Hand-over after the visit to a builder of traction machines for passenger lifts.

They need a double-push brake magnet. It bolts between the tops of the two brake arms and pushes them apart against the machine's springs while the lift runs.

**Their machine (fixed)**
- Bracket: four M12 bolts, 115 mm apart along the push line and 100 mm across it.
- Push line 73 mm above the bracket. Each arm is 80 mm wide and has an adjusting bolt on that line. The bolt ends can be set 250 to 270 mm apart.
- Each arm needs 2,100 N over 2 mm of lift.
- Supply 110 V DC, sagging to 88 V. The controller halves the voltage after one second.
- Two arm switches with 4.8 mm tabs, wired through our unit. One site cable, 8 to 10 mm.

**What they ask**
- Full force with warm coils, also at 88 V.
- 0.5 mm of lining wear, measured at the arm bolt, before an arm rests on our unit.
- At most 200 W per side at pull-in and 50 W holding. Duty is 60%, with long holds on inspection runs at up to 40 °C.
- EN 81-20: two separate sets of moving parts. A stuck or live side must not hold the other arm open.
- Hand release of both arms without power: at most 250 N and 60 degrees, swung either way, closing when let go.
- A round face of 60 mm or more at each end, so fitters can see it move.
- At most 240 mm high above the bracket with the handle swinging, 110 mm in front of the push line and 80 mm behind.
- At most 23 kg, one man's lift.
- Lining dust and oil mist; IP54 for the wiring.

**Business**
3,000 a year, works cost about 220 euros. We are a mid-sized maker of electrical machine parts with moulding, coil winding, presses, sheet cutting, machining, grinding and painting. Foundries, forges, heat treaters, platers and the usual component dealers are close by.

**Design reasoning**

## What the arms ask for

Each rod must deliver 2,100 N over 2 mm. I give it 3 mm of travel and have the arm bolt set to 2 mm of lift, which leaves it about 1 mm clear of the rod's disc at rest. Lining wear then uses up that clearance before the arm can rest on the magnet.

The worst electrical case is 88 V on a hot coil. The worst load on the mounting comes when only one side pulls: 2,100 N sideways, 73 mm above the bracket.

## Two magnets in one tube

One coil could draw two plungers towards each other, with crossed rods pushing outwards. Both strokes would then lie in one working gap, so it needs the same total ampere-turns and saves no copper. One live coil would also hold both arms open. I choose two coils and two plungers, each drawn outwards to its own end cap.

The body is a steel tube, 128 mm outside and 176 mm long, with a 50 mm ring left standing in the middle of its bore. A square body of the same width adds about 5 kg and reaches about 25 kg, over the limit. The push line is 73 mm up and the foot plate is 12 mm, so the tube gets a flat 61 mm below its axis.

## Pull across 2.3 mm

A plunger needs about 2,270 N: 2,100 for the arm and some 170 for its spring and guides. Its 70 mm face has 3,220 mm² left after pocket, vents and chamfers. That calls for √(2 × 1.257e-6 × 2,270 / 0.00322) = 1.33 T.

The gap at pull-in is 2 mm of lift plus a 0.3 mm brass stop washer, and takes 1.33 × 0.0023 / 1.257e-6 = 2,430 ampere-turns. The sliding gap takes about 340 more. A 60 mm plunger would need 20% more across the working gap.

Each coil has 2,050 turns of 0.53 mm wire, 45 ohms cold and about 62 at 115 °C. At 88 V that gives 88 / 62 × 2,050 = 2,900 ampere-turns, 130 more than the two gaps take. Whether that covers the iron has to be tested, and worn linings need more.

The cost aim settles the iron: shell, caps and plungers are all S235. The brass washer keeps a gap at the pole, so that residual magnetism does not hold the plunger.

## The watts that do not fit

Cold, each coil takes 110² / 45 = 269 W, and 67 W at half voltage. More turns of the same wire would bring this to 200 W, but each winding grows by about 19 mm. The arm bolts would then stand about 295 mm apart, and 270 is the limit. Growing outwards by 5 mm leaves only 3 mm of wall above the foot. Thinner wire loses the pull at 88 V. I keep the force and miss the power target.

## No iron rubbing on iron

Each plunger slides in a bought steel-backed bush with a PTFE lining, and each rod in a smaller lined bush in the cap. The large bush's steel back carries flux, so only 0.3 mm of lining and 0.03 mm of play remain as the radial gap. Two 6 mm holes through each plunger let air pass.

The rods are 303 stainless, because a magnetic rod would lead flux past the working gap. A return spring in each plunger gives about 90 N at rest.

## One shaft spreads both plungers

A 16 mm shaft crosses the tube between the plungers. Two flats 6 mm apart lie against their inner ends, and turning the shaft either way pushes both out.

With plain flats the sharp corners would do the lifting, on an arm of 6.9 mm. On a 120 mm lever that takes 254 N before friction. I round the flanks to 4 mm radius, which cuts the arm to 4 mm at most. The knob then needs 2 × 2,208 × 4 / 120 = 147 N, and about 160 N with greased friction of 0.1. An 80 mm lever would pass 250 N once the grease is poor; a 160 mm one would stand 248 mm high.

The plungers reach their stops at 44.7 degrees. The arm is still 3.4 mm there, with the contact 6 mm from the axis, so only friction above 0.57 could lock it.

A hand force of 250 N against the stop puts 250 × 120 / (2 × 3.44) = 4.4 kN on each plunger. Mild steel would dent, so each plunger carries a hardened C45 thrust pad, and the cam is of quenched and tempered 42CrMo4. The lever sits in front, since the same head and knob behind would reach 91 mm.

## From rod to arm bolt

A shoulder on the rod takes the thrust, and a set screw only keeps the push disc on. The disc is 69 mm across to give the fitters their visible face. The arm bolt presses on its solid middle.

## Wires and dust

The terminal box sits on a flat on top. Nine ways serve two coils with separate poles, earth and two switch circuits. Sponge gaskets seal the lid and the base, lip seals the rods, and O-rings the caps and shaft. Screws into the body end blind, in the centre ring or the end walls. The box is PA6-GF30, because the shell under it gets hot.

## Making 3,000 a year

- **Shell:** turned from hollow bar, then milled, drilled and tapped. A casting would need tooling and still need every seat machined.
- **Foot:** laser-cut plate, drilled and countersunk.
- **Caps, discs, lever:** turned from bar.
- **Plungers, rods:** turned, then ground where they slide.
- **Pads:** turned, hardened and ground.
- **Release shaft:** turned from quenched and tempered bar and ground; its cam is milled and its edges tumbled.
- **Bobbins, box, lid:** injection moulded, with draft and even walls. The knob is pressed in bakelite.
- **Stop washers, gaskets:** punched. **Springs:** coiled.

Wire, resin, bushes, seals, glands, terminals, varistors and screws are bought.

## Putting it together

1. Press the large bushes into the shell and screw on the foot.
2. Slide in the potted coils, drawing their leads up through the shell.
3. Push in the greased release shaft and clip it.
4. Press rods and pads into the plungers. Fit plungers, springs, stop washers and O-rings, then the caps.
5. Fit discs, lever and knob.
6. Fit the box, wire the strip's rear row, screw the strip down and close the lid.

## Check against the brief

The model below can't be released yet. It waits for the thermal contacts, the costing and the buyer's answers on 88 V, on the watts, on the switch circuits, on the shared shaft and on the bracket's bolts.

- **2,100 N at 110 V, warm:** to be tested. I estimate 2,780 N as set and 2,320 N after 0.5 mm of wear.
- **2,100 N at 88 V, warm:** missed with worn linings. The estimate is 2,130 N as set, but 1,500 N after 0.5 mm of wear. Resetting cannot cure this: the 30 N to spare is gone after 0.02 mm. The wider gap takes 1.33 × 0.0005 / 1.257e-6 = 530 more ampere-turns. Can the controller hold 88 × 3,430 / 2,900 = 104 V at pull-in, or may thicker wire draw more watts?
- **Lift and wear:** met. Travel is 3 mm, and 2.7 at the worst tolerances, which leaves 0.7 for wear.
- **Power:** missed, 269 W and 67 W cold. Will the buyer allow this, as it falls to 195 W and 49 W at 115 °C?
- **Holding at half voltage:** met. 44 V on a hot coil gives 44 / 62 × 2,050 = 1,450 ampere-turns, and the closed gaps take 1.33 × 0.0003 / 1.257e-6 + 340 = 660.
- **Long holds:** guard missed, temperatures to be tested. I expect about 85 °C at the shell and 115 °C in the copper. The model has no thermal cut-out, and the coils cannot stand 110 V for long, so only the controller guards them. Each winding needs a small thermal contact in series with its arm's switch, as one that fits there would burn if it had to break the coil's 110 V DC. Still to be worked out are its seat in a bobbin that is wound full, the way out for its two leads, and their joint with the switch wire, as all nine ways of the strip are taken. The contact's trip point has to be tested, and the buyer asked whether the controller cuts the supply when that circuit opens.
- **Two separate sets:** met for plungers, rods and coils. The release shaft is shared, and would hold both arms open if it stuck while turned. The brief asks for one handle and the shaft takes no part in braking, but this stays open: does the buyer's EN 81-20 approval allow it, or must each side get its own shaft? Its return must also be tested with dry, dusty grease.
- **Hand release:** swing met, 44.7 degrees and 50 at the worst tolerances, either way. Force (about 160 N) and return to be tested.
- **Visible face:** met, 69 mm.
- **Room:** met. 208 mm high with the lever upright, 91 in front, 70 behind.
- **Arm bolts and push line:** met, with bolt ends 258 mm apart and the line at 73 mm.
- **Bracket:** hole pattern met, 115 by 100 mm. The bracket is fixed, and 12 mm holes would leave its M12 bolts almost no float, so the foot's holes are 13.5 mm. The tube leaves 21 mm of room above the bolts' centres but only 11 mm at the inner corners of their nuts, so the bolts must come up from below and take thin nuts, 8.5 mm high with their washers. Does the buyer's bracket let them? The nuts and washers aren't in the model yet; four of each must go with every magnet.
- **Switches and site cable:** met, with 4.8 mm push-on terminals and a PG11 gland.
- **Mass:** met, about 19.6 kg: shell 7.1, caps 3.5, plungers 3.2, copper 2.3, foot 1.9, the rest 1.6.
- **IP54:** to be tested.
- **Cost:** not costed. The works cost must be worked out against the 220 euros before release. S235 for shell, caps and plungers, stock bushes and a plate foot serve it.

design.py (build123d, millimetres) builds the pieces and their assembly, and ends with product, the parts list, where each made piece names the folder of its shop programs. Its other words: bodies: what moves as one, the first standing still; joins: how the copies of a body hold; joints: a tree, each at 0 in the pose drawn; stops: copies that meet at the end of a range; followers: pushed along until they touch; springs: their two ends; cables: drawn only; order: each copy with the way it comes from, and how far; show: about six seconds of the product at work; stands: false if it is held, hung or bolted down; mounted: what a wall, door or bench holds; part_of: the larger machine; in_place: wound, tied or threaded where it sits; yearly: how many are made in a year; spec: the ratings, loads, sizes and flows of such a product; tolerances: datums, sizes and fits that matter, by piece. Part 1 of 2:

FILE: design.py
"""Double-push brake magnet for a lift traction machine: 110 V DC, 2,100 N at each rod, 2 mm of lift and 1 mm for lining wear."""
from math import asin, atan2, cos, degrees, hypot, radians, sin, tan

from build123d import *


# Shell and foot
SHELL_D, SHELL_L = 128, 176
BORE, RING_L, RING_BORE = 106, 50, 70.8  # coil chambers, and the centre ring that is left standing between them
TOP_FLAT, LOW_FLAT, FRONT_FLAT, BACK_FLAT = 62, 61, 63, 60.5  # from the axis
SPOT_D, CLIP_ROOM = 22, 26  # seats of the shaft's head and clip
MOUTH_D, LEAD_IN_Y, LEAD_IN_L, LEAD_IN_ANGLE = 17.5, 34, 4.5, 14  # cones that lead the O-rings into the front and rear wall
LEAD_X, LEAD_D, LEAD_L = 26, 8, 15  # holes for the coil leads, which bend in the face of the ring
FOOT_L, FOOT_W, FOOT_R, FOOT_EDGE = 155, 140, 8, 1.5
FOOT_T = 12
FOOT_BOLTS, BOLT_HOLE = (115, 100), 13.5  # four M12 for the machine's bracket, with float
FOOT_SCREWS, FOOT_HOLE, FOOT_SINK = (30, 23), 9, 18.4  # ISO 10642 M8
FOOT_THREAD_L, FOOT_DRILL_L, BOX_THREAD_L, BOX_DRILL_L = 16, 19, 10, 12.5  # blind in the centre ring
AXIS_Z = FOOT_T + LOW_FLAT
EDGE = 0.5

# Magnetic circuit
LIFT, RESERVE = 2, 1  # each arm's bolt is set the reserve clear of its disc, so the rod meets its load with only the lift to go
STROKE = LIFT + RESERVE
SHIM_T, SHIM_D, SHIM_HOLE = 0.3, 66, 16.5
POLE_D, PLUNGER_L, PLUNGER_PLAY = 70, 57.5, 0.06
THRUST_D, THRUST_T, THRUST_STEM = 30, 3, 9
GUIDE_D, GUIDE_L = 75, 15  # the bush's steel back carries the flux, and its 0.3 of bronze and PTFE is the radial gap
POCKET_D, POCKET_L, VENT_D, VENT_R = 23, 18, 6, 24
SPRING_D, SPRING_WIRE, SPRING_COILS, SPRING_FREE = 22, 2.5, 3, 26  # 90 N at rest, 143 N pulled in
BOBBIN_D, BOBBIN_L, BOBBIN_BORE, BOBBIN_WALL, SLOT_W = 105.5, 57.5, 71.4, 1.8, 4
WINDING_D, FLANGE_TAPER, BORE_TAPER = 103.4, 0.5, 0.3
OUTLET_R, OUTLET_D = 49.5, 3.6  # where the leads leave the coil's inner face

# End caps
CAP_T = 10
SPIGOT_L, SPIGOT_PLAY = 5, 0.08
REBATE_D, REBATE_L = 98, 1.9  # O-ring 100 x 3, squeezed to 2.4: it clamps the coil and seals the cap
CAP_PCD, CAP_SCREWS, CAP_HOLE, CAP_SINK, CAP_SINK_L = 116, 6, 5.5, 9.5, 5.5  # ISO 4762 M5
CAP_THREAD_L, CAP_DRILL_L = 10, 13
BUSH_D, BUSH_L, SEAL_D, SEAL_L = 18, 25, 24, 4

# Rods and push discs
ROD_D, ROD_PLAY, TENON_D, TENON_FIT = 16, 0.04, 12, 0.04
TENON_L, TIP_L, NECK_D, NECK_W, SOCKET_L = 25, 15, 10, 5, 17
DISC_D, DISC_T, STEP_D, STEP_T, HUB_D, HUB_R = 69, 2.5, 43, 2, 20, 1
HUB_X, HUB_L, GRUB_Z, GRUB_ANGLE = 103, 20.5, 10, 45

# Hand release
HEAD_D, HEAD_END, LEVER_Y, COLLAR_T = 20, 88, 76, 2
SHAFT_D, SHAFT_PLAY, SHAFT_END = 16, 0.07, 66
RUNOUT_D, RUNOUT_W = 15.4, 1.1  # for the grinding wheel
CAM_T, CAM_L, CAM_R = 6, 72, 5
CAM_FLAT, FLANK_R = 7.7, 4  # the flats run into round flanks, which lift the pads
ORING_Y, ORING_GROOVE, ORING_W = 57, 12.7, 2.6  # O-ring 12 x 2
CLIP_D, CLIP_T, CLIP_W = 12, 1.3, 1.35  # DIN 6799 12
WAVE_D, WAVE_BORE, WAVE_H = 22, 16.5, 1.6  # its friction keeps the lever still while the plungers are out
LEVER_D, LEVER_L, LEVER_ANGLE, KNOB_D = 12, 120, 52, 30
LEVER_SEAT, LEVER_PLAY = 21, 0.06
KNOB_SEAT, STUD_D, STUD_L, RELIEF_D, RELIEF_W = 13.5, 8, 19, 6.2, 2.5
KNOB_THREAD_L, KNOB_CORE_D, KNOB_CORE_L = 21, 6.8, 23

# Junction box
BOX_L, BOX_W, BOX_H, BOX_R, DRAFT = 100, 70, 34, 6, 1
LID_H, LID_EDGE, LID_SCREWS, RECESS_R, RECESS_Z = 8, 2.5, (88, 58), 5.5, 3.5
MARK_Y, MARK_D, PIP_D, MARK_T = -30.5, 5, 3, 0.4
GLAND_Z, GLAND_D, GLAND_HOLE, GLAND_L = 18, 18.6, 19, 30  # PG11
GLAND_BORE, CABLE_D, CABLE_Y = 11, 4, 2.6
WALL, TOWER_R, PAD_R = 3, 7.5, 4.5
GASKET_T, SQUEEZED_T = 3, 2.1  # both gaskets, free and fitted
BASE_SEAL, BASE_R, BASE_W, GROOVE_W = (82, 25), 6, 3, 4  # gasket round all holes in the box's floor
SCREW_HOLE, INSERT_D, INSERT_L, INSERT_THREAD_L = 4.5, 5.5, 8, 6.5  # M4; the inserts are moulded in
CORE_D, CORE_L, ROOM_R, FLOOR_R, GASKET_R = 9, 25, 1.5, 0.8, 4.8
BOX_SCREWS, EARTH_Y, EARTH_WINDOW = (34, 14), -4, (22, 11)
STRIP_Y, STRIP_SCREWS, POST_D, POST_H, POST_HOLE = 13, 56, 6, 7, 2.4
WAYS, WAY_PITCH, ROW_PITCH, STRIP_W, STRIP_H, ENTRY_Z, STRIP_SEAT, LEG_D = 9, 8, 10, 18, 14, 4, 8, 1  # the strip's fixing screws seat on insulation above its conductors
BOOT_TAIL = 3  # of a terminal's boot along its wire

PLUNGER_X = CAM_T / 2 + THRUST_T
POLE_X = PLUNGER_X + PLUNGER_L + STROKE + SHIM_T
POLE_L = SHELL_L / 2 - POLE_X
ROD_X = PLUNGER_X + PLUNGER_L - POCKET_L
ROD_L = HUB_X - ROD_X
DISC_L = HUB_L + STEP_T + DISC_T
SPRING_L = POCKET_L + STROKE
JOURNAL_D = SHAFT_D - SHAFT_PLAY
HEAD_Y = FRONT_FLAT + COLLAR_T
LEAD_IN_D = SHAFT_D + 2 * LEAD_IN_L * tan(radians(LEAD_IN_ANGLE))
FLANK = (FLANK_R - CAM_T / 2, CAM_FLAT / 2)  # centre of a flank, from the axis
SWING = degrees(atan2(*FLANK) + asin((STROKE - FLANK[0]) / hypot(*FLANK)))
BOX_Z = AXIS_Z + TOP_FLAT
GLAND_X = BOX_L / 2 - (BOX_H - GLAND_Z) * tan(radians(DRAFT))
UP = (Align.CENTER, Align.CENTER, Align.MIN)
DOWN = (Align.CENTER, Align.CENTER, Align.MAX)


def rims(part, diameter, *levels):
    """The circular edges of that diameter at those heights."""
    return part.edges().filter_by(GeomType.CIRCLE).filter_by(
        lambda e: abs(2 * e.radius - diameter) < 0.01 and any(abs(e.arc_center.Z - z) < 0.01 for z in levels))


def base_frame(width):
    """A band of that width along the line of the gasket under the box."""
    with BuildSketch() as sketch:
        RectangleRounded(*(side + width for side in BASE_SEAL), BASE_R + width / 2)
        RectangleRounded(*(side - width for side in BASE_SEAL), BASE_R - width / 2, mode=Mode.SUBTRACT)
    return sketch.sketch


def make_shell():
    end, ring = SHELL_L / 2, RING_L / 2
    with BuildPart() as shell:
        with BuildSketch():
            Polygon((0, RING_BORE / 2), (ring - GUIDE_L, RING_BORE / 2), (ring - GUIDE_L, GUIDE_D / 2), (ring - EDGE, GUIDE_D / 2),
                    (ring, GUIDE_D / 2 + EDGE), (ring, BORE / 2), (end - EDGE, BORE / 2), (end, BORE / 2 + EDGE),
                    (end, SHELL_D / 2 - EDGE), (end - EDGE, SHELL_D / 2), (0, SHELL_D / 2), align=None)
            mirror(about=Plane.YZ)
        revolve(axis=Axis.X)
        with Locations((0, 0, TOP_FLAT)):
            Box(BOX_L, SHELL_D, 10, align=UP, mode=Mode.SUBTRACT)
            for d, depth in ((4, BOX_THREAD_L), (3.3, BOX_DRILL_L)):
                with GridLocations(*BOX_SCREWS, 2, 2):
                    Hole(d / 2, depth)
                with Locations((0, EARTH_Y)):
                    Hole(d / 2, depth)
            with GridLocations(2 * LEAD_X, 0, 2, 1):
                Hole(LEAD_D / 2, LEAD_L)
        with BuildSketch(Plane.XY.offset(TOP_FLAT)):
            add(base_frame(GROOVE_W))
        extrude(amount=-SQUEEZED_T, mode=Mode.SUBTRACT)
        with Locations((0, 0, -LOW_FLAT)):
            Box(FOOT_L + 1, SHELL_D, 10, align=DOWN, mode=Mode.SUBTRACT)
            with GridLocations(*FOOT_SCREWS, 2, 2):
                Hole(8 / 2, FOOT_THREAD_L)
                Hole(6.8 / 2, FOOT_DRILL_L)
        with Locations(Plane.XZ.offset(-BACK_FLAT)):
            Box(CLIP_ROOM, SHELL_D, 10, align=DOWN, mode=Mode.SUBTRACT)
        with Locations(Plane.XZ.offset(FRONT_FLAT)):
            Cylinder(SPOT_D / 2, 10, align=UP, mode=Mode.SUBTRACT)
            CounterSinkHole(SHAFT_D / 2, MOUTH_D / 2, counter_sink_angle=60)
        with Locations(Plane.XZ.offset(-LEAD_IN_Y)):
            Cone(SHAFT_D / 2, LEAD_IN_D / 2, LEAD_IN_L, align=DOWN, mode=Mode.SUBTRACT)
        with Locations(Plane.YZ.offset(end), Plane.YZ.offset(-end)), PolarLocations(CAP_PCD / 2, CAP_SCREWS):
            Hole(5 / 2, CAP_THREAD_L)
            Hole(4.2 / 2, CAP_DRILL_L)
    return shell.part


def make_foot():
    with BuildPart() as foot:
        with BuildSketch():
            RectangleRounded(FOOT_L, FOOT_W, FOOT_R)
        extrude(amount=FOOT_T)
        chamfer(foot.edges().group_by(Axis.Z)[-1], FOOT_EDGE)
        with GridLocations(*FOOT_BOLTS, 2, 2):
            Hole(BOLT_HOLE / 2)
        with Locations(-Plane.XY), GridLocations(*FOOT_SCREWS, 2, 2):
            CounterSinkHole(FOOT_HOLE / 2, FOOT_SINK / 2, counter_sink_angle=90)
    return foot.part


def make_plunger():
    with BuildPart() as plunger:
        Cylinder((POLE_D - PLUNGER_PLAY) / 2, PLUNGER_L, align=UP)
        with Locations((0, 0, PLUNGER_L)):
            CounterBoreHole(TENON_D / 2, POCKET_D / 2, POCKET_L)
        chamfer(rims(plunger, POLE_D - PLUNGER_PLAY, 0, PLUNGER_L) + rims(plunger, POCKET_D, PLUNGER_L)
                + rims(plunger, TENON_D, 0, PLUNGER_L - POCKET_L), EDGE)
        with PolarLocations(VENT_R, 2, 90):
            Hole(VENT_D / 2)
    return plunger.part


def make_thrust_pad():
    with BuildPart() as pad:
        Cylinder(THRUST_D / 2, THRUST_T, align=DOWN)
        Cylinder((TENON_D + TENON_FIT) / 2, THRUST_STEM, align=UP)
        chamfer(rims(pad, THRUST_D, -THRUST_T) + rims(pad, TENON_D + TENON_FIT, THRUST_STEM), EDGE)
    return pad.part


def make_push_rod():
    with BuildPart() as rod:
        Cylinder((TENON_D + TENON_FIT) / 2, TENON_L, align=DOWN)
        Cylinder((ROD_D - ROD_PLAY) / 2, ROD_L, align=UP)
        with Locations((0, 0, ROD_L)):
            Cylinder((TENON_D - ROD_PLAY) / 2, TIP_L, align=UP)
        chamfer(rims(rod, TENON_D + TENON_FIT, -TENON_L) + rims(rod, ROD_D - ROD_PLAY, ROD_L)
                + rims(rod, TENON_D - ROD_PLAY, ROD_L + TIP_L), EDGE)
        with BuildSketch(Plane.XZ), Locations((NECK_D / 2, ROD_L + GRUB_Z)):
            Rectangle(5, NECK_W, align=(Align.MIN, Align.CENTER))
        revolve(axis=Axis.Z, mode=Mode.SUBTRACT)
    return rod.part


def make_push_disc():
    with BuildPart() as disc:
        Cylinder(HUB_D / 2, HUB_L, align=UP)
        with Locations((0, 0, HUB_L)):
            Cylinder(STEP_D / 2, STEP_T, align=UP)
        with Locations((0, 0, DISC_L)):
            Cylinder(DISC_D / 2, DISC_T, align=DOWN)
        Hole(TENON_D / 2, SOCKET_L)
        fillet(rims(disc, HUB_D, HUB_L), HUB_R)
        chamfer(rims(disc, HUB_D, 0) + rims(disc, TENON_D, 0) + rims(disc, STEP_D, HUB_L)
                + rims(disc, DISC_D, DISC_L, DISC_L - DISC_T), EDGE)
        with Locations(Plane.YZ.offset(HUB_D / 2)), Locations((0, GRUB_Z)):
            Hole(4 / 2, HUB_D / 2)
    return disc.part


def make_end_cap():
    with BuildPart() as cap:
        Cylinder(SHELL_D / 2, CAP_T, align=UP)
        Cylinder((BORE - SPIGOT_PLAY) / 2, SPIGOT_L - REBATE_L, align=DOWN)
        Cylinder(REBATE_D / 2, SPIGOT_L, align=DOWN)
        Cylinder(POLE_D / 2, POLE_L, align=DOWN)
        with Locations((0, 0, CAP_T)):
            CounterBoreHole(BUSH_D / 2, SEAL_D / 2, SEAL_L)
        chamfer(rims(cap, SHELL_D, CAP_T) + rims(cap, BORE - SPIGOT_PLAY, REBATE_L - SPIGOT_L) + rims(cap, POLE_D, -POLE_L)
                + rims(cap, BUSH_D, -POLE_L) + rims(cap, SEAL_D, CAP_T), EDGE)
        with Locations((0, 0, CAP_T)), PolarLocations(CAP_PCD / 2, CAP_SCREWS):
            CounterBoreHole(CAP_HOLE / 2, CAP_SINK / 2, CAP_SINK_L)
    return cap.part


def cam_side():
    """What is cut from one side of the shaft to leave the cam: a flat between two flanks, which run out round at both ends."""
    outside, run = CAM_T / 2 + CAM_R, CAM_L / 2 - CAM_R
    with BuildPart() as side:
        with BuildSketch(Plane.XY.offset(run)) as section, Locations((-FLANK[0], 0)):
            Rectangle(FLANK_R + CAM_R, HEAD_D, align=(Align.MIN, Align.CENTER))
            SlotCenterToCenter(CAM_FLAT, 2 * FLANK_R, rotation=90, mode=Mode.SUBTRACT)
        extrude(section.sketch, -run)
        revolve(section.sketch, Axis((outside, 0, run), (0, 1, 0)), 90)
        mirror(about=Plane.XY)
    return side.part


def make_release_shaft():
    with BuildPart() as shaft:
        with Locations((0, 0, HEAD_Y)):
            Cylinder(HEAD_D / 2, HEAD_END - HEAD_Y, align=UP)
            Cylinder(JOURNAL_D / 2, HEAD_Y + SHAFT_END, align=DOWN)
        chamfer(rims(shaft, HEAD_D, HEAD_END) + rims(shaft, JOURNAL_D, -SHAFT_END), EDGE)
        with BuildSketch(Plane.XZ):
            with Locations((ORING_GROOVE / 2, ORING_Y), (ORING_GROOVE / 2, -ORING_Y)):
                Rectangle(5, ORING_W, align=(Align.MIN, Align.CENTER))
            with Locations((CLIP_D / 2, -BACK_FLAT - WAVE_H)):
                Rectangle(5, CLIP_W, align=(Align.MIN, Align.MAX))
            with Locations((RUNOUT_D / 2, HEAD_Y)):
                Rectangle(5, RUNOUT_W, align=(Align.MIN, Align.MAX))
        revolve(axis=Axis.Z, mode=Mode.SUBTRACT)
        for angle in (0, 180):
            add(Rot(0, 0, angle) * cam_side(), mode=Mode.SUBTRACT)
        with Locations(Pos(0, 0, LEVER_Y) * Rot(0, 0, -LEVER_ANGLE) * Rot(0, -90, 0)):
            Hole(LEVER_D / 2)
        with Locations((0, 0, HEAD_END)):
            Hole(6 / 2, HEAD_END - LEVER_Y)
    return shaft.part


def make_lever():
    shoulder = LEVER_L - KNOB_SEAT
    with BuildPart() as lever:
        Cylinder((LEVER_D - LEVER_PLAY) / 2, LEVER_SEAT)
        with Locations((0, 0, shoulder)):
            Cylinder(LEVER_D / 2, shoulder - LEVER_SEAT / 2, align=DOWN)
            Cylinder(RELIEF_D / 2, RELIEF_W, align=UP)
        with Locations((0, 0, shoulder + STUD_L)):
            Cylinder(STUD_D / 2, STUD_L - RELIEF_W, align=DOWN)
        chamfer(rims(lever, LEVER_D - LEVER_PLAY, -LEVER_SEAT / 2) + rims(lever, STUD_D, shoulder + STUD_L), 1)
    return lever.part


def make_knob():
    with BuildPart() as knob:
        Sphere(KNOB_D / 2)
        split(bisect_by=Plane.XY.offset(-KNOB_SEAT))
        with Locations((0, 0, -KNOB_SEAT)):
            Hole(STUD_D / 2, KNOB_THREAD_L)
            Hole(KNOB_CORE_D / 2, KNOB_CORE_L)
    return knob.part


def coil_section(diameter):
    """The room between the bobbin's flanges, from its barrel out to that diameter."""
    barrel, inner = BOBBIN_BORE / 2 + BOBBIN_WALL, BOBBIN_L / 2 - BOBBIN_WALL
    outer = inner + FLANGE_TAPER * (diameter / 2 - barrel) / (BOBBIN_D / 2 - barrel)
    return (barrel, -inner), (diameter / 2, -outer), (diameter / 2, outer), (barrel, inner)


def make_bobbin():
    bore, end = BOBBIN_BORE / 2, BOBBIN_L / 2
    with BuildPart() as bobbin:
        with BuildSketch(Plane.XZ):
            Polygon((bore, 0), (bore + BORE_TAPER, -end), (BOBBIN_D / 2, -end), (BOBBIN_D / 2, end), (bore + BORE_TAPER, end), align=None)
            Polygon(*coil_section(BOBBIN_D), align=None, mode=Mode.SUBTRACT)
        revolve(axis=Axis.Z)
        with Locations((bore + BOBBIN_WALL + 1, 0)):  # slots for the leads and the resin
            Box(BOBBIN_D, SLOT_W, BOBBIN_L, align=(Align.MIN, Align.CENTER, Align.CENTER), mode=Mode.SUBTRACT)
    return bobbin.part


def make_stop_washer():
    with BuildPart() as washer:
        Cylinder(SHIM_D / 2, SHIM_T, align=UP)
        Hole(SHIM_HOLE / 2)
    return washer.part


def make_return_spring():
    return sleeve(SPRING_D, SPRING_D - 2 * SPRING_WIRE, SPRING_L)


def corners(radius):
    """The four corners of the box, each reaching that far inward from its screw."""
    with BuildSketch() as sketch, GridLocations(*(pitch + 30 - 2 * radius for pitch in LID_SCREWS), 2, 2):
        RectangleRounded(30, 30, radius)
    return sketch.sketch


def room(tower):
    """The inside of box or lid at the rim, between the corner towers."""
    with BuildSketch() as sketch:
        Rectangle(BOX_L - 2 * WALL, BOX_W - 2 * WALL)
        add(corners(tower), mode=Mode.SUBTRACT)
        fillet(sketch.vertices().group_by(Axis.X)[0] + sketch.vertices().group_by(Axis.X)[-1]
               + sketch.vertices().group_by(Axis.Y)[0] + sketch.vertices().group_by(Axis.Y)[-1], ROOM_R)
    return sketch.sketch


def insert_room(knurl=0.02):
    with BuildPart() as body:
        Cylinder(INSERT_D / 2 + knurl, INSERT_L + knurl, align=DOWN)
        with BuildSketch(Plane.XZ), Locations((INSERT_D / 2 + knurl, -0.6 * INSERT_L)):
            Rectangle(0.6, 1.5 - 2 * knurl)
        revolve(axis=Axis.Z, mode=Mode.SUBTRACT)
    return body.part


def make_box():
    rim = Plane.XY.offset(BOX_H)
    with BuildPart() as box:
        with BuildSketch(rim):
            RectangleRounded(BOX_L, BOX_W, BOX_R)
        extrude(amount=-BOX_H, taper=DRAFT)
        with BuildSketch(rim):
            add(room(TOWER_R))
        extrude(amount=WALL - BOX_H, taper=DRAFT, mode=Mode.SUBTRACT)
        fillet(box.edges().filter_by_position(Axis.Z, WALL - 0.1, WALL + 0.1), FLOOR_R)
        with BuildSketch(rim):  # pads that limit the gasket's squeeze
            RectangleRounded(BOX_L, BOX_W, BOX_R)
            add(corners(PAD_R), mode=Mode.INTERSECT)
        extrude(amount=SQUEEZED_T)
        with GridLocations(BOX_L - 2 * WALL - CORE_D + 1, BOX_W - 2 * WALL - CORE_D + 1, 2, 2):  # cored towers
            Cone(CORE_D / 2, CORE_D / 2 - CORE_L * tan(radians(DRAFT)), CORE_L, align=UP, mode=Mode.SUBTRACT)
        with Locations((0, 0, BOX_H + SQUEEZED_T)), GridLocations(*LID_SCREWS, 2, 2):
            add(insert_room(), mode=Mode.SUBTRACT)
        with BuildSketch(Plane.XY.offset(WALL)), Locations((0, STRIP_Y)), GridLocations(STRIP_SCREWS, 0, 2, 1):
            Circle(POST_D / 2)
        extrude(amount=POST_H, taper=DRAFT)
        with Locations((0, STRIP_Y, WALL + POST_H)), GridLocations(STRIP_SCREWS, 0, 2, 1):
            Hole(POST_HOLE / 2, POST_H + 1.5)
        with BuildSketch():
            with GridLocations(*BOX_SCREWS, 2, 2):
                Circle(SCREW_HOLE / 2)
            with GridLocations(2 * LEAD_X, 0, 2, 1):
                Circle(LEAD_D / 2)
            with Locations((0, EARTH_Y)):
                SlotOverall(*EARTH_WINDOW)
        extrude(amount=WALL, mode=Mode.SUBTRACT)
        with Locations(Plane.YZ), Locations((0, GLAND_Z)):
            Hole(GLAND_HOLE / 2)
    return box.part

def make_lid():
    with BuildPart() as lid:
        with BuildSketch():
            RectangleRounded(BOX_L, BOX_W, BOX_R)
        extrude(amount=LID_H, taper=DRAFT)
        fillet(lid.edges().group_by(Axis.Z)[-1], LID_EDGE)
        with BuildSketch(Plane.XY.offset(LID_H)):
            add(corners(RECESS_R + 0.2))
        extrude(amount=RECESS_Z - LID_H, taper=2 * DRAFT, mode=Mode.SUBTRACT)
        with BuildSketch():
            add(room(RECESS_R + WALL))
        extrude(amount=LID_H - WALL, taper=DRAFT, mode=Mode.SUBTRACT)
        fillet(lid.edges(Select.LAST).group_by(Axis.Z)[-1], FLOOR_R)
        with GridLocations(*LID_SCREWS, 2, 2):
            Hole(SCREW_HOLE / 2)
        with BuildSketch(Plane.XY.offset(LID_H)), Locations((0, MARK_Y)):  # ring round the gate
            Circle(MARK_D / 2)
            Circle(PIP_D / 2, mode=Mode.SUBTRACT)
        extrude(amount=-MARK_T, mode=Mode.SUBTRACT)
    return lid.part


def make_lid_gasket():
    with BuildPart() as gasket:
        with BuildSketch():
            Rectangle(BOX_L, BOX_W)
            add([corners(GASKET_R), room(TOWER_R)], mode=Mode.SUBTRACT)
        extrude(amount=GASKET_T)
    return gasket.part


def make_base_gasket():
    with BuildPart() as gasket:
        with BuildSketch():
            add(base_frame(BASE_W))
        extrude(amount=GASKET_T)
    return gasket.part


# Bought parts
def sleeve(outside, bore, length, align=UP):
    with BuildPart() as part:
        Cylinder(outside / 2, length, align=align)
        Hole(bore / 2)
    return part.part

def make_guide_ring():
    with BuildPart() as guide:
        add(sleeve(GUIDE_D, POLE_D, GUIDE_L))
        chamfer(guide.edges().filter_by(GeomType.CIRCLE), EDGE)
    return guide.part


def make_insert():
    with BuildPart() as insert:
        add(insert_room(0))
        Hole(4 / 2, INSERT_THREAD_L)
    return insert.part


def make_winding():
    with BuildPart() as winding:
        with BuildSketch(Plane.XZ):
            Polygon(*coil_section(WINDING_D), align=None)
        revolve(axis=Axis.Z)
    return winding.part


def make_potting():
    """The coil's jacket, cast in a split sleeve before the coil is fitted; it fills the bobbin's slots too."""
    with BuildPart() as potting:
        Cylinder(BOBBIN_D / 2, BOBBIN_L)
        Hole(BOBBIN_BORE / 2 + BOBBIN_WALL)
        add([make_bobbin(), make_winding()], mode=Mode.SUBTRACT)
        with Locations((OUTLET_R, 0, -BOBBIN_L / 2)):
            Hole(OUTLET_D / 2, BOBBIN_WALL)
    return potting.part


def make_screw(d, length, head_d, head_h, socket=None):
    """A cap screw with that hexagon socket, or a cross-recessed pan head."""
    with BuildPart() as screw:
        Cylinder(head_d / 2, head_h, align=UP)
        fillet(rims(screw, head_d, head_h), head_h * (0.1 if socket else 0.6))
        Cylinder(d / 2, length, align=DOWN)
        with BuildSketch(Plane.XY.offset(head_h)):
            if socket:
                RegularPolygon(socket / 2, 6, major_radius=False)
            else:
                Rectangle(1.1 * d, d / 4)
                Rectangle(d / 4, 1.1 * d)
        extrude(amount=-0.6 * head_h, mode=Mode.SUBTRACT)
    return screw.part


def make_sunk_screw(d, length, head_d, socket):
    with BuildPart() as screw:
        Cone(d / 2, head_d / 2, (head_d - d) / 2, align=DOWN)
        Cylinder(d / 2, length, align=DOWN)
        with BuildSketch():
            RegularPolygon(socket / 2, 6, major_radius=False)
        extrude(amount=-0.45 * d, mode=Mode.SUBTRACT)
    return screw.part


def make_set_screw(d, length):
    with BuildPart() as screw:
        Cylinder(d / 2, length, align=DOWN)
        chamfer(rims(screw, d, -length), d / 8)
        with BuildSketch():
            RegularPolygon(d / 4, 6, major_radius=False)
        extrude(amount=-0.4 * length, mode=Mode.SUBTRACT)
    return screw.part


def make_clip():
    with BuildPart() as clip:
        Cylinder(23 / 2, CLIP_T, align=UP)
        Hole(CLIP_D / 2)
        with Locations((0, 10)):
            Box(0.85 * CLIP_D, 20, 10, mode=Mode.SUBTRACT)
    return clip.part


def make_gland(*cables):
    """A gland whose seal has a hole at each of those places across it."""
    flats, flange, nut_from, nut_to = 22, 5, 7.5, 21
    with BuildPart() as gland:
        with BuildSketch(Plane.XY.offset(nut_from)):
            RegularPolygon(flats / 2, 6, major_radius=False, rotation=30)
            with PolarLocations(flats / 2, 6), GridLocations(0, 2.5, 1, 3):  # ribs for the fingers
                Rectangle(0.6, 1, mode=Mode.SUBTRACT)
        extrude(amount=nut_to - nut_from)
        with BuildSketch(Plane.XZ):
            Polygon((0, nut_from), (flats / 2, nut_from), (12.5, nut_from + 1), (12.5, nut_to - 1.5), (flats / 2, nut_to), (0, nut_to), align=None)
        revolve(axis=Axis.Z, mode=Mode.INTERSECT)
        with BuildSketch():
            RegularPolygon(flats / 2, 6, major_radius=False, rotation=30)
        extrude(amount=flange)
        with Locations((0, 0, nut_from)):
            Cylinder(GLAND_D / 2, nut_from + 9, align=DOWN)
            Cylinder(21 / 2, GLAND_L - nut_from, align=UP)
        fillet(rims(gland, 21, GLAND_L), 5)
        Hole(GLAND_BORE / 2)
        with BuildSketch(Plane.XY.offset(nut_to)):
            Circle(GLAND_BORE / 2)
            for y in cables:
                with Locations((0, y)):
                    Circle(CABLE_D / 2, mode=Mode.SUBTRACT)
        extrude(amount=6)
    return gland.part


def make_gland_nut():
    with BuildPart() as nut:
        with BuildSketch():
            RegularPolygon(24 / 2, 6, major_radius=False, rotation=30)
        extrude(amount=-5)
        Hole(GLAND_D / 2)
    return nut.part


def make_grommet():
    with BuildPart() as grommet:
        Cylinder(12 / 2, 1.5, align=UP)
        Cylinder(1.1 * LEAD_D / 2, WALL + TOP_FLAT - BORE / 2 - 0.5, align=DOWN)
        Hole(3.2 / 2)  # grips the coil's two leads
    return grommet.part


def make_terminal_strip():
    with BuildPart() as strip:
        Box(WAYS * WAY_PITCH, STRIP_W, STRIP_SEAT, align=UP)
        with GridLocations(WAY_PITCH, 0, WAYS, 1):
            Box(WAY_PITCH - 1, STRIP_W, STRIP_H, align=UP)
        with Locations((0, 0, STRIP_H)):
            with GridLocations(WAY_PITCH, ROW_PITCH, WAYS, 2):
                CounterBoreHole(2.5 / 2, 5.4 / 2, 5, STRIP_H - ENTRY_Z)
            with GridLocations(STRIP_SCREWS, 0, 2, 1):
                CounterBoreHole(3.2 / 2, 6 / 2, STRIP_H - STRIP_SEAT)
        with Locations(Plane.XZ), Locations((0, ENTRY_Z + (3 - LEG_D) / 2)), GridLocations(WAY_PITCH, 0, WAYS, 1):
            Hole(3 / 2)
    return strip.part


def make_varistor():
    with BuildPart() as varistor:
        with Locations((0, 0, 10)):
            Cylinder(14 / 2, 4, rotation=(90, 0, 0))
        fillet(varistor.edges().filter_by(GeomType.CIRCLE), 1.5)
        with GridLocations(WAY_PITCH, 0, 2, 1):
            Cylinder(0.45 * LEG_D, 8, align=UP)
            with Locations((0, 1)):
                Cylinder(LEG_D / 2, 13, rotation=(90, 0, 0), align=UP)
    return varistor.part


def make_earth_lug():
    with BuildPart() as lug:
        with BuildSketch():
            Circle(8 / 2)
            Rectangle(9, 4, align=(Align.MIN, Align.CENTER))
            Circle(4.3 / 2, mode=Mode.SUBTRACT)
        extrude(amount=0.8)
        with Locations((7, 0)):
            Cylinder(3.5 / 2, 7, align=UP)
    return lug.part


def make_receptacle():
    with BuildPart() as receptacle:
        Cylinder(3 / 2, 8, align=UP)
        with BuildSketch(Plane.XY.offset(7.5)):
            RectangleRounded(5.6, 2.6, 1)
        extrude(amount=8)
        with BuildSketch(Plane.XY.offset(9)):
            Rectangle(4.8, 0.8)  # takes a 4.8 x 0.8 tab, DIN 46244
            Rectangle(1.2, 2, align=(Align.CENTER, Align.MIN))
        extrude(amount=7, mode=Mode.SUBTRACT)
    return receptacle.part


def make_boot():
    with BuildPart() as boot:
        with Locations((0, 0, 7)):
            Cylinder(4.5 / 2, 7 + BOOT_TAIL, align=DOWN)
        with BuildSketch(Plane.XY.offset(5.5)):
            RectangleRounded(6.8, 4.6, 1.5)
        extrude(amount=6)
        Hole(2.8 / 2)
        with BuildSketch(Plane.XY.offset(7.5)):
            RectangleRounded(5.2, 2.4, 0.9)
        extrude(amount=6, mode=Mode.SUBTRACT)
    return boot.part


# Places. Along each end, z runs outward from the middle of the magnet; along the shaft, z runs toward the head.
SIDES = (-1, 1)
CENTRE = Pos(0, 0, AXIS_Z)
ENDS = [CENTRE * Location(Plane((0, 0, 0), (0, 1, 0), (side, 0, 0))) for side in SIDES]
COILS = [CENTRE * Location(Plane((side * (RING_L + BOBBIN_L) / 2, 0, 0), (0, 0, 1), (side, 0, 0))) for side in SIDES]
DISCS = [end * Pos(0, 0, HUB_X) * Rot(0, 0, side * GRUB_ANGLE) for end, side in zip(ENDS, SIDES)]
SHAFT = CENTRE * Rot(90, 0, 0)
LEVER = SHAFT * Pos(0, 0, LEVER_Y) * Rot(0, 0, -LEVER_ANGLE) * Rot(0, -90, 0)
BOX = Pos(0, 0, BOX_Z)
GLANDS = [BOX * Pos(side * GLAND_X, 0, GLAND_Z) * Rot(0, side * (90 + DRAFT), 0) for side in SIDES]
STRIP = BOX * Pos(0, STRIP_Y, WALL + POST_H)
CLAMPS = GridLocations(WAY_PITCH, ROW_PITCH, WAYS, 2).locations
LID = BOX * Pos(0, 0, BOX_H + SQUEEZED_T)
SWITCH_WAYS, EARTH_WAY, COIL_WAYS = ((-4, -3), (-2, -1)), 0, ((1, 2), (3, 4))  # from the middle of the strip

# The harness: a short and a long two-core cable in glass-fibre sleeves, whose push-on terminals go on the switches that watch the machine's two arms.
# It lies bundled for shipping; on the machine it is untied and laid clear of the lever.
SLEEVES = [[(-94, -1, 151), (-95, -19, 149), (-89, -36, 148), (-76, -50, 148), (-57, -58, 148), (-37, -65, 149), (-6, -77, 143)],
           [(-91, -7, 143), (-91, -22, 139), (-83, -36, 136), (-67, -45, 135), (-38, -56, 137), (-16, -57, 128), (4, -55, 120), (21, -57, 115),
            (30, -67, 112), (25, -77, 114), (9, -81, 120), (-9, -80, 128), (-24, -76, 135), (-39, -70, 141), (-60, -61, 138), (-82, -49, 133), (-105, -41, 132)]]
TIPS = [((-4, -86, 144), (2, -97, 138)), ((0, -86, 136), (5, -94, 126)),
        ((-119, -34, 132), (-132, -25, 132)), ((-112, -26, 134), (-119, -12, 135))]
RECEPTACLES = [Location(Plane(start, (Vector(tip) - start).cross(Vector(0, 0, -1)), Vector(tip) - start)) for start, tip in TIPS]
BAND = Plane((-37, -63, 143), (0, 0, 1), (1, -0.25, 0))

if __name__ == "__main__":
    guide, plunger, rod, disc, cap = make_guide_ring(), make_plunger(), make_push_rod(), make_push_disc(), make_end_cap()
    bobbin, winding, potting, washer, spring = make_bobbin(), make_winding(), make_potting(), make_stop_washer(), make_return_spring()
    bush, seal, insert, oring = sleeve(BUSH_D, ROD_D, BUSH_L), sleeve(SEAL_D, ROD_D - 0.4, SEAL_L), make_insert(), Torus(7, 1)
    cap_screw, pan_screw, strip_screw = make_screw(5, 12, 8.5, 5, socket=4), make_screw(4, 10, 8, 3.1), make_screw(2.9, 16, 5.5, 2.4)
    foot_screw, grub, coil_ring = make_sunk_screw(8, 25, 17.9, socket=5), make_set_screw(4, 5), Torus(51.5, 1.5)
    pad, gland_nut, grommet, varistor = make_thrust_pad(), make_gland_nut(), make_grommet(), make_varistor()
    receptacle, boot, clamp_screw, lid_screw = make_receptacle(), make_boot(), make_screw(2.5, 6, 5, 2.1), make_screw(4, 8, 8, 3.1)
    assembly = Compound(children=[
        CENTRE * make_shell(),  # Shell-1
        make_foot(),  # Foot-1
        *[at * Pos(0, 0, (FOOT_SINK - 17.9) / 2) * Rot(180, 0, 0) * foot_screw for at in GridLocations(*FOOT_SCREWS, 2, 2)],  # Foot screw, thread lock
        *[end * Pos(0, 0, RING_L / 2 - GUIDE_L) * guide for end in ENDS],  # Guide ring
        *[at * bobbin for at in COILS],  # Bobbin
        *[at * winding for at in COILS],  # Winding
        *[at * potting for at in COILS],  # Potting
        *[end * Pos(0, 0, (RING_L / 2 + BOBBIN_L + SHELL_L / 2 - SPIGOT_L + REBATE_L) / 2) * coil_ring for end in ENDS],  # Coil O-ring
        *[end * Pos(0, 0, PLUNGER_X) * plunger for end in ENDS],  # Plunger
        *[end * Pos(0, 0, PLUNGER_X) * pad for end in ENDS],  # Thrust pad
        *[end * Pos(0, 0, ROD_X) * rod for end in ENDS],  # Push rod
        *[end * Pos(0, 0, ROD_X) * spring for end in ENDS],  # Return spring
        *[end * Pos(0, 0, POLE_X - SHIM_T) * washer for end in ENDS],  # Stop washer
        *[end * Pos(0, 0, SHELL_L / 2) * cap for end in ENDS],  # End cap
        *[end * Pos(0, 0, POLE_X) * bush for end in ENDS],  # Rod bush
        *[end * Pos(0, 0, SHELL_L / 2 + CAP_T - SEAL_L) * seal for end in ENDS],  # Rod seal
        *[end * Pos(0, 0, SHELL_L / 2 + CAP_T - CAP_SINK_L) * at * cap_screw for end in ENDS for at in PolarLocations(CAP_PCD / 2, CAP_SCREWS)],  # Cap screw, thread lock
        *[at * disc for at in DISCS],  # Push disc
        *[at * Pos(NECK_D / 2 + 5, 0, GRUB_Z) * Rot(0, 90, 0) * grub for at in DISCS],  # Disc set screw, thread lock
        SHAFT * make_release_shaft(),  # Release shaft-1
        SHAFT * Pos(0, 0, FRONT_FLAT) * sleeve(HEAD_D, SHAFT_D + 0.1, COLLAR_T),  # Head washer-1
        *[SHAFT * Pos(0, 0, side * ORING_Y) * oring for side in SIDES],  # Shaft O-ring
        SHAFT * Pos(0, 0, -BACK_FLAT) * sleeve(WAVE_D, WAVE_BORE, WAVE_H, DOWN),  # Wave washer-1
        SHAFT * Pos(0, 0, -BACK_FLAT - WAVE_H - CLIP_T) * Rot(0, 0, 180) * make_clip(),  # Shaft clip-1
        LEVER * make_lever(),  # Lever-1
        SHAFT * Pos(0, 0, LEVER_Y + (LEVER_D - LEVER_PLAY) / 2 + 6) * make_set_screw(6, 6),  # Lever set screw, thread lock-1
        LEVER * Pos(0, 0, LEVER_L) * make_knob(),  # Knob-1
        BOX * Pos(0, 0, -SQUEEZED_T) * make_base_gasket(),  # Base gasket-1
        BOX * make_box(),  # Junction box-1
        *[BOX * Pos(0, 0, WALL) * at * pan_screw for at in GridLocations(*BOX_SCREWS, 2, 2)],  # Box screw, thread lock
        *[LID * at * insert for at in GridLocations(*LID_SCREWS, 2, 2)],  # Insert
        GLANDS[0] * make_gland(-CABLE_Y, CABLE_Y),  # Cable gland-1
        GLANDS[1] * make_gland(),  # Spare gland-1
        *[at * Pos(0, 0, -WALL) * gland_nut for at in GLANDS],  # Gland nut
        *[BOX * Pos(side * LEAD_X, 0, WALL) * grommet for side in SIDES],  # Grommet
        BOX * Pos(0, EARTH_Y, 0) * make_earth_lug(),  # Earth lug-1
        BOX * Pos(0, EARTH_Y, 0.8) * sleeve(9, 4.3, 0.5),  # Earth washer-1
        BOX * Pos(0, EARTH_Y, 1.3) * pan_screw,  # Earth screw-1
        STRIP * make_terminal_strip(),  # Terminal strip-1
        *[STRIP * Pos(side * STRIP_SCREWS / 2, 0, STRIP_SEAT) * strip_screw for side in SIDES],  # Strip screw
        *[STRIP * Pos(sum(ways) / 2 * WAY_PITCH, STRIP_W / 2 + 5, ENTRY_Z) * varistor for ways in COIL_WAYS],  # Varistor
        *[STRIP * Pos(0, 0, ENTRY_Z + LEG_D / 2 + 6) * at * clamp_screw for at in CLAMPS],  # Terminal screw
        BOX * Pos(0, 0, BOX_H) * make_lid_gasket(),  # Lid gasket-1
        LID * make_lid(),  # Lid-1
        *[LID * Pos(0, 0, RECESS_Z) * at * lid_screw for at in GridLocations(*LID_SCREWS, 2, 2)],  # Lid screw
        *[at * receptacle for at in RECEPTACLES],  # Push-on terminal
        *[at * boot for at in RECEPTACLES],  # Terminal boot
    ])


def cable(d, finish, *points):
    """A cable that runs smoothly through those points."""
    path = [Vector(point) for point in points]
    ways = [(after - before).normalized() for before, after in zip(path[:1] + path, path[1:] + path[-1:])]
    return {"d": d, "finish": finish, "through": [["frame", list(point), list(way)] for point, way in zip(path, ways)]}


def entry(way, side, out=0):
    """A point on the axis of the terminal strip's wire entry: way -4 to 4, side -1 in front and 1 behind."""
    return (STRIP * Pos(way * WAY_PITCH, side * (STRIP_W / 2 - 2 + out), ENTRY_Z + 1.3)).position


def from_below(way):
    """The end of a wire that passes under the terminal strip and turns up into the rear entry of that way."""
    return entry(way, -1) - (0, 0, 9), entry(way, 1, 3) - (0, 0, 9), entry(way, 1, 8.5) - (0, 0, 4.5), entry(way, 1, 5), entry(way, 1)


def wiring():
    """The rear row is wired before the strip is screwed down; each coil lead shares a twin ferrule with a leg of its varistor.
    The front row is left for the site's cable: supply to each coil, earth and both switch circuits. Like poles of the two coils face each other."""
    level, wall = BOX_Z + GLAND_Z, -BOX_L / 2
    cables = [cable(2, "#9bb52a plastic", (7, EARTH_Y, BOX_Z + 7), (5, EARTH_Y + 2, BOX_Z + 11), *from_below(EARTH_WAY))]
    for n, (side, run) in enumerate(zip(SIDES, SLEEVES)):
        y = -side * CABLE_Y
        sheath = [(wall + 10, y, level), (wall - GLAND_L + 2, y, level - 0.5), (wall - GLAND_L - 6, y - 1, level - 1 - 3 * n), *run[1:]]
        cables += [cable(11, "white plastic", *run), cable(CABLE_D, "black rubber", *sheath)]
        for k, colour in enumerate(("blue plastic", "brown plastic")):
            tip, across = RECEPTACLES[2 * n + k], 1.6 * k - 0.8
            cables.append(cable(1.5, colour, *from_below(SWITCH_WAYS[n][k])[::-1], (wall + 17 + 3 * n, y - 3 + across, level - 5), *sheath,
                                (tip * Pos(0, 0, -7)).position, tip.position))
            cables.append(cable(1.6, "red plastic", (side * (RING_L / 2 + 2 * BOBBIN_WALL), across, AXIS_Z + OUTLET_R), (side * (RING_L / 2 - 1), across, AXIS_Z + OUTLET_R + 1),
                                (side * LEAD_X, across, AXIS_Z + BORE / 2 + 2), (side * LEAD_X, across, BOX_Z + WALL + 2), *from_below(COIL_WAYS[n][k])))
    turns = [BAND.from_local_coords((11.5 * cos(a), 13 * sin(a), a / 2.5 - 5)) for a in map(radians, range(180, 1261, 60))]
    return cables + [cable(2.4, "#d9b23a plastic", *turns)]


def copies(name, *numbers):
    return [f"{name}-{n}" for n in numbers]


def made(folder, material, finish):
    return {"folder": folder, "material": material, "finish": finish}


def thread(d, pitch, start, end, male=False):
    return {"male": male, "d": d, "pitch": pitch, "from": list(start), "to": list(end)}


def fits(datum, face, limit, *seats):
    """Tolerances of a turned piece: a point on each of the two faces that set the stroke, and the limit of their distance either way;
    then its round seats, each as diameter, place along the axis and ISO band."""
    return {"datums": [list(datum)], "features": [{"at": list(face), "place": limit}, *[{"at": [0, 0, z], "d": d, "size": band} for d, z, band in seats]]}


def end_steps(n, side):
    """Plunger, spring, washer, cap and disc of one end."""
    out = [side, 0, 0]
    return [
        {"group": f"plunger {n}", "steps": [{"put": [f"Plunger-{n}"]}, {"put": [f"Push rod-{n}"], "from": out, "travel": 50},
                                            {"put": [f"Thrust pad-{n}"], "from": [-side, 0, 0], "travel": 12}]},
        {"put": [f"@plunger {n}"], "from": out, "travel": 90},
        {"put": [f"Return spring-{n}"], "from": out, "travel": 80},
        {"put": [f"Stop washer-{n}"], "from": out, "travel": 60},
        {"put": [f"Coil O-ring-{n}"], "from": out, "travel": 50},
        {"group": f"cap {n}", "steps": [{"put": [f"End cap-{n}"]}, {"put": [f"Rod bush-{n}"], "from": [-side, 0, 0], "travel": 30},
                                        {"put": [f"Rod seal-{n}"], "from": out, "travel": 10}]},
        {"put": [f"@cap {n}"], "from": out, "travel": 60},
        {"put": copies("Cap screw, thread lock", *range(CAP_SCREWS * (n - 1) + 1, CAP_SCREWS * n + 1)), "from": out, "travel": 20},
        {"put": [f"Push disc-{n}"], "from": out, "travel": 20},
        {"put": [f"Disc set screw, thread lock-{n}"], "from": [0, cos(radians(GRUB_ANGLE)), sin(radians(GRUB_ANGLE))], "travel": 8}]


STEEL = "mild steel S235"
TOUGH = "alloy steel 42CrMo4"  # bar as sold, quenched and tempered
NYLON = "PA6-GF30 V0"  # the shell under the box may reach 85 C
GREY, ABOVE, FRONT, BACK = "#4d5c68 paint", [0, 0, 1], [0, -1, 0], [0, 1, 0]
ALONG_LEVER = [-cos(radians(LEVER_ANGLE)), 0, sin(radians(LEVER_ANGLE))]
RODS = list(zip((1, 2), SIDES, ("left rod", "right rod")))
GLAND = {"material": "PA6", "finish": "black plastic", "threads": [thread(GLAND_D, 1.41, (0, 0, 0), (0, 0, -9), male=True)]}
PUSH = 2100

product = {
    "name": "Lift brake electromagnet",
    "yearly": 3000,
    "pieces": {
        "Shell": made("shell", STEEL, GREY),
        "Foot": made("foot", STEEL, "#36434d paint"),
        "End cap": made("end_cap", STEEL, GREY),
        "Plunger": made("plunger", STEEL, "nickel"),
        "Thrust pad": made("thrust_pad", "steel C45", "steel"),  # its face is hardened and ground
        "Push rod": made("push_rod", "stainless steel 303", "stainless steel"),
        "Push disc": made("push_disc", "steel C45", "chrome"),
        "Stop washer": made("stop_washer", "brass C260", "brass"),
        "Return spring": made("return_spring", "spring steel", "steel"),
        "Bobbin": made("bobbin", "PBT-GF30 V0", "white plastic"),
        "Release shaft": {**made("release_shaft", TOUGH, "brass"),
                          "threads": [thread(6, 1, (0, 0, HEAD_END), (0, 0, LEVER_Y + 5))]},
        "Lever": {**made("lever", TOUGH, "#a5121c paint"),
                  "threads": [thread(STUD_D, 1.25, (0, 0, LEVER_L - KNOB_SEAT + RELIEF_W), (0, 0, LEVER_L - KNOB_SEAT + STUD_L), male=True)]},
        "Knob": {**made("knob", "bakelite", "#b5141e plastic"),  # screwed on with thread lock
                 "threads": [thread(STUD_D, 1.25, (0, 0, -KNOB_SEAT), (0, 0, KNOB_THREAD_L - KNOB_SEAT))]},
        "Junction box": made("junction_box", NYLON, "#101824 plastic"),
        "Lid": made("lid", NYLON, "#101824 plastic"),
        "Lid gasket": made("lid_gasket", "foam", "black rubber"),  # closed-cell EPDM sponge
        "Base gasket": made("base_gasket", "foam", "black rubber"),  # closed-cell EPDM sponge

        # 23 layers of 90 turns, 0.6 over the enamel, under two laps of glass tape: 59% copper, 45 ohms cold.
        # With the lift to go, a plunger pulls 3,650 N cold; at 115 C it pulls 2,950 N, or 2,300 N at 88 V, of which spring and guides take 170 N.
        # Only the wire is bought; it is wound on the bobbin in the shop
        "Winding": {"bought": "enamelled copper wire 0.53 mm grade 2 class F, 2050 turns, coil 110 V DC, 270 W to pull in, 68 W to hold", "material": "copper", "finish": "copper", "grams": 1130},
        "Potting": {"bought": "epoxy potting resin, class F", "material": "epoxy resin", "finish": "black plastic", "grams": 35},  # drawn into the winding under vacuum
        "Coil O-ring": {"bought": "ORING 100x3", "material": "silicone"},
        "Guide ring": {"bought": "wrapped plain bush 70 x 75 x 15, steel-backed, PTFE-lined", "material": "steel", "finish": "bronze"},
        "Rod bush": {"bought": "wrapped plain bush 16 x 18 x 25, PTFE-lined, ISO 3547", "material": "bronze", "finish": "bronze"},
        "Rod seal": {"bought": "lip seal 16 x 24 x 4 NBR", "material": "rubber NBR", "finish": "black rubber"},
        "Shaft O-ring": {"bought": "ORING 12x2"},
        "Head washer": {"bought": "thrust washer 16 x 20 x 2, bronze", "material": "bronze", "finish": "brass"},
        "Wave washer": {"bought": "wave spring washer 16.5 x 22, 2.8 high, 60 N at 1.6", "material": "spring steel", "finish": "steel", "grams": 0.5},
        "Shaft clip": {"bought": "DIN6799 12"},
        "Foot screw, thread lock": {"bought": "ISO10642 M8x25"},
        "Cap screw, thread lock": {"bought": "ISO4762 M5x12"},
        "Disc set screw, thread lock": {"bought": "ISO4026 M4x5"},
        "Lever set screw, thread lock": {"bought": "ISO4026 M6x6"},
        "Box screw, thread lock": {"bought": "ISO7045 M4x10"},
        "Earth screw": {"bought": "ISO7045 M4x10"},
        "Earth washer": {"bought": "DIN137 M4"},
        "Lid screw": {"bought": "ISO7045 M4x8", "finish": "zinc steel"},
        "Strip screw": {"bought": "TAPPING 2.9x16"},
        "Insert": {"bought": "knurled blind insert M4, 5.5 x 8, for moulding in", "material": "brass", "finish": "brass",
                   "threads": [thread(4, 0.7, (0, 0, 0), (0, 0, -INSERT_THREAD_L))]},
        "Cable gland": {"bought": "cable gland PG11 with a seal for two 4 mm cables", **GLAND},
        "Spare gland": {"bought": "cable gland PG11 with a blanking plug", **GLAND},  # the plug makes way for the site's cable

        "Gland nut": {"bought": "gland lock nut PG11", "material": "PA6", "finish": "black plastic",
                      "threads": [thread(GLAND_D, 1.41, (0, 0, 0), (0, 0, -5))]},
        "Grommet": {"bought": "sleeve grommet for an 8 mm hole", "material": "silicone", "finish": "black rubber"},
        "Terminal strip": {"bought": "screw terminal strip, 9 ways, 400 V 10 A", "material": "PA6 V0", "finish": "white plastic", "grams": 18,
                           "threads": [thread(2.5, 0.45, at.position + (0, 0, STRIP_H - 5), at.position + (0, 0, ENTRY_Z)) for at in CLAMPS]},
        "Terminal screw": {"bought": "ISO7045 M2.5x6"},  # these come in the strip
        "Varistor": {"bought": "varistor 14D221K, 180 V DC", "finish": "blue plastic", "grams": 2},
        "Earth lug": {"bought": "ring terminal M4", "material": "copper", "finish": "tin"},
        "Push-on terminal": {"bought": "push-on receptacle 4.8 mm, tinned", "material": "brass", "finish": "tin"},
        "Terminal boot": {"bought": "insulating boot for a 4.8 mm receptacle", "material": "silicone", "finish": "clear"},
    },
    "bodies": {"frame": ["Shell-1"],
               **{body: [f"{name}-{n}" for name in ("Plunger", "Thrust pad", "Push rod", "Push disc", "Disc set screw, thread lock")] for n, _, body in RODS},
               "lever": ["Release shaft-1", "Lever-1", "Knob-1", "Lever set screw, thread lock-1", "Shaft clip-1", *copies("Shaft O-ring", 1, 2)]},
    "joins": [*[[f"{a}-{n}", f"{b}-{n}", how] for n in (1, 2) for a, b, how in (
                  ("Push rod", "Plunger", "press"), ("Thrust pad", "Plunger", "press"), ("Rod bush", "End cap", "press"),
                  ("Rod seal", "End cap", "press"), ("Winding", "Bobbin", "linked"), ("Potting", "Bobbin", "glue"))],
              *[[f"{a}-{n}", b, how] for n in (1, 2) for a, b, how in (
                  ("Guide ring", "Shell-1", "press"), ("Grommet", "Junction box-1", "press"))],
              *[["Junction box-1", insert, "overmould"] for insert in copies("Insert", 1, 2, 3, 4)],
              *[[f"Terminal boot-{n}", f"Push-on terminal-{n}", "press"] for n in (1, 2, 3, 4)]],  # stretched on
    "joints": [{"name": "release", "type": "hinge", "on": "frame", "moves": "lever", "at": [0, 0, AXIS_Z], "axis": FRONT, "range": [-SWING, SWING]},
               *[{"name": body, "type": "slide", "on": "frame", "moves": body, "at": [side * POLE_X, 0, AXIS_Z], "axis": [side, 0, 0], "range": [0, STROKE]}
                 for _, side, body in RODS]],
    "followers": [{"joint": body, "between": [f"Thrust pad-{n}", "Release shaft-1"], "toward": -1} for n, _, body in RODS],
    "stops": [*[{"joint": body, "at": STROKE, "between": [f"Plunger-{n}", f"Stop washer-{n}"]} for n, _, body in RODS],
              # The lever stops when the cam has pushed the plungers onto their stop washers
              *[{"joint": "release", "at": side * SWING, "between": ["Release shaft-1", f"Thrust pad-{n}"]} for n, side, _ in RODS]],
    "springs": [{"copy": f"Return spring-{n}", "from": ["frame", [side * (POLE_X - SHIM_T), 0, AXIS_Z]], "to": [body, [side * ROD_X, 0, AXIS_Z]]}
                for n, side, body in RODS],
    "cables": wiring(),
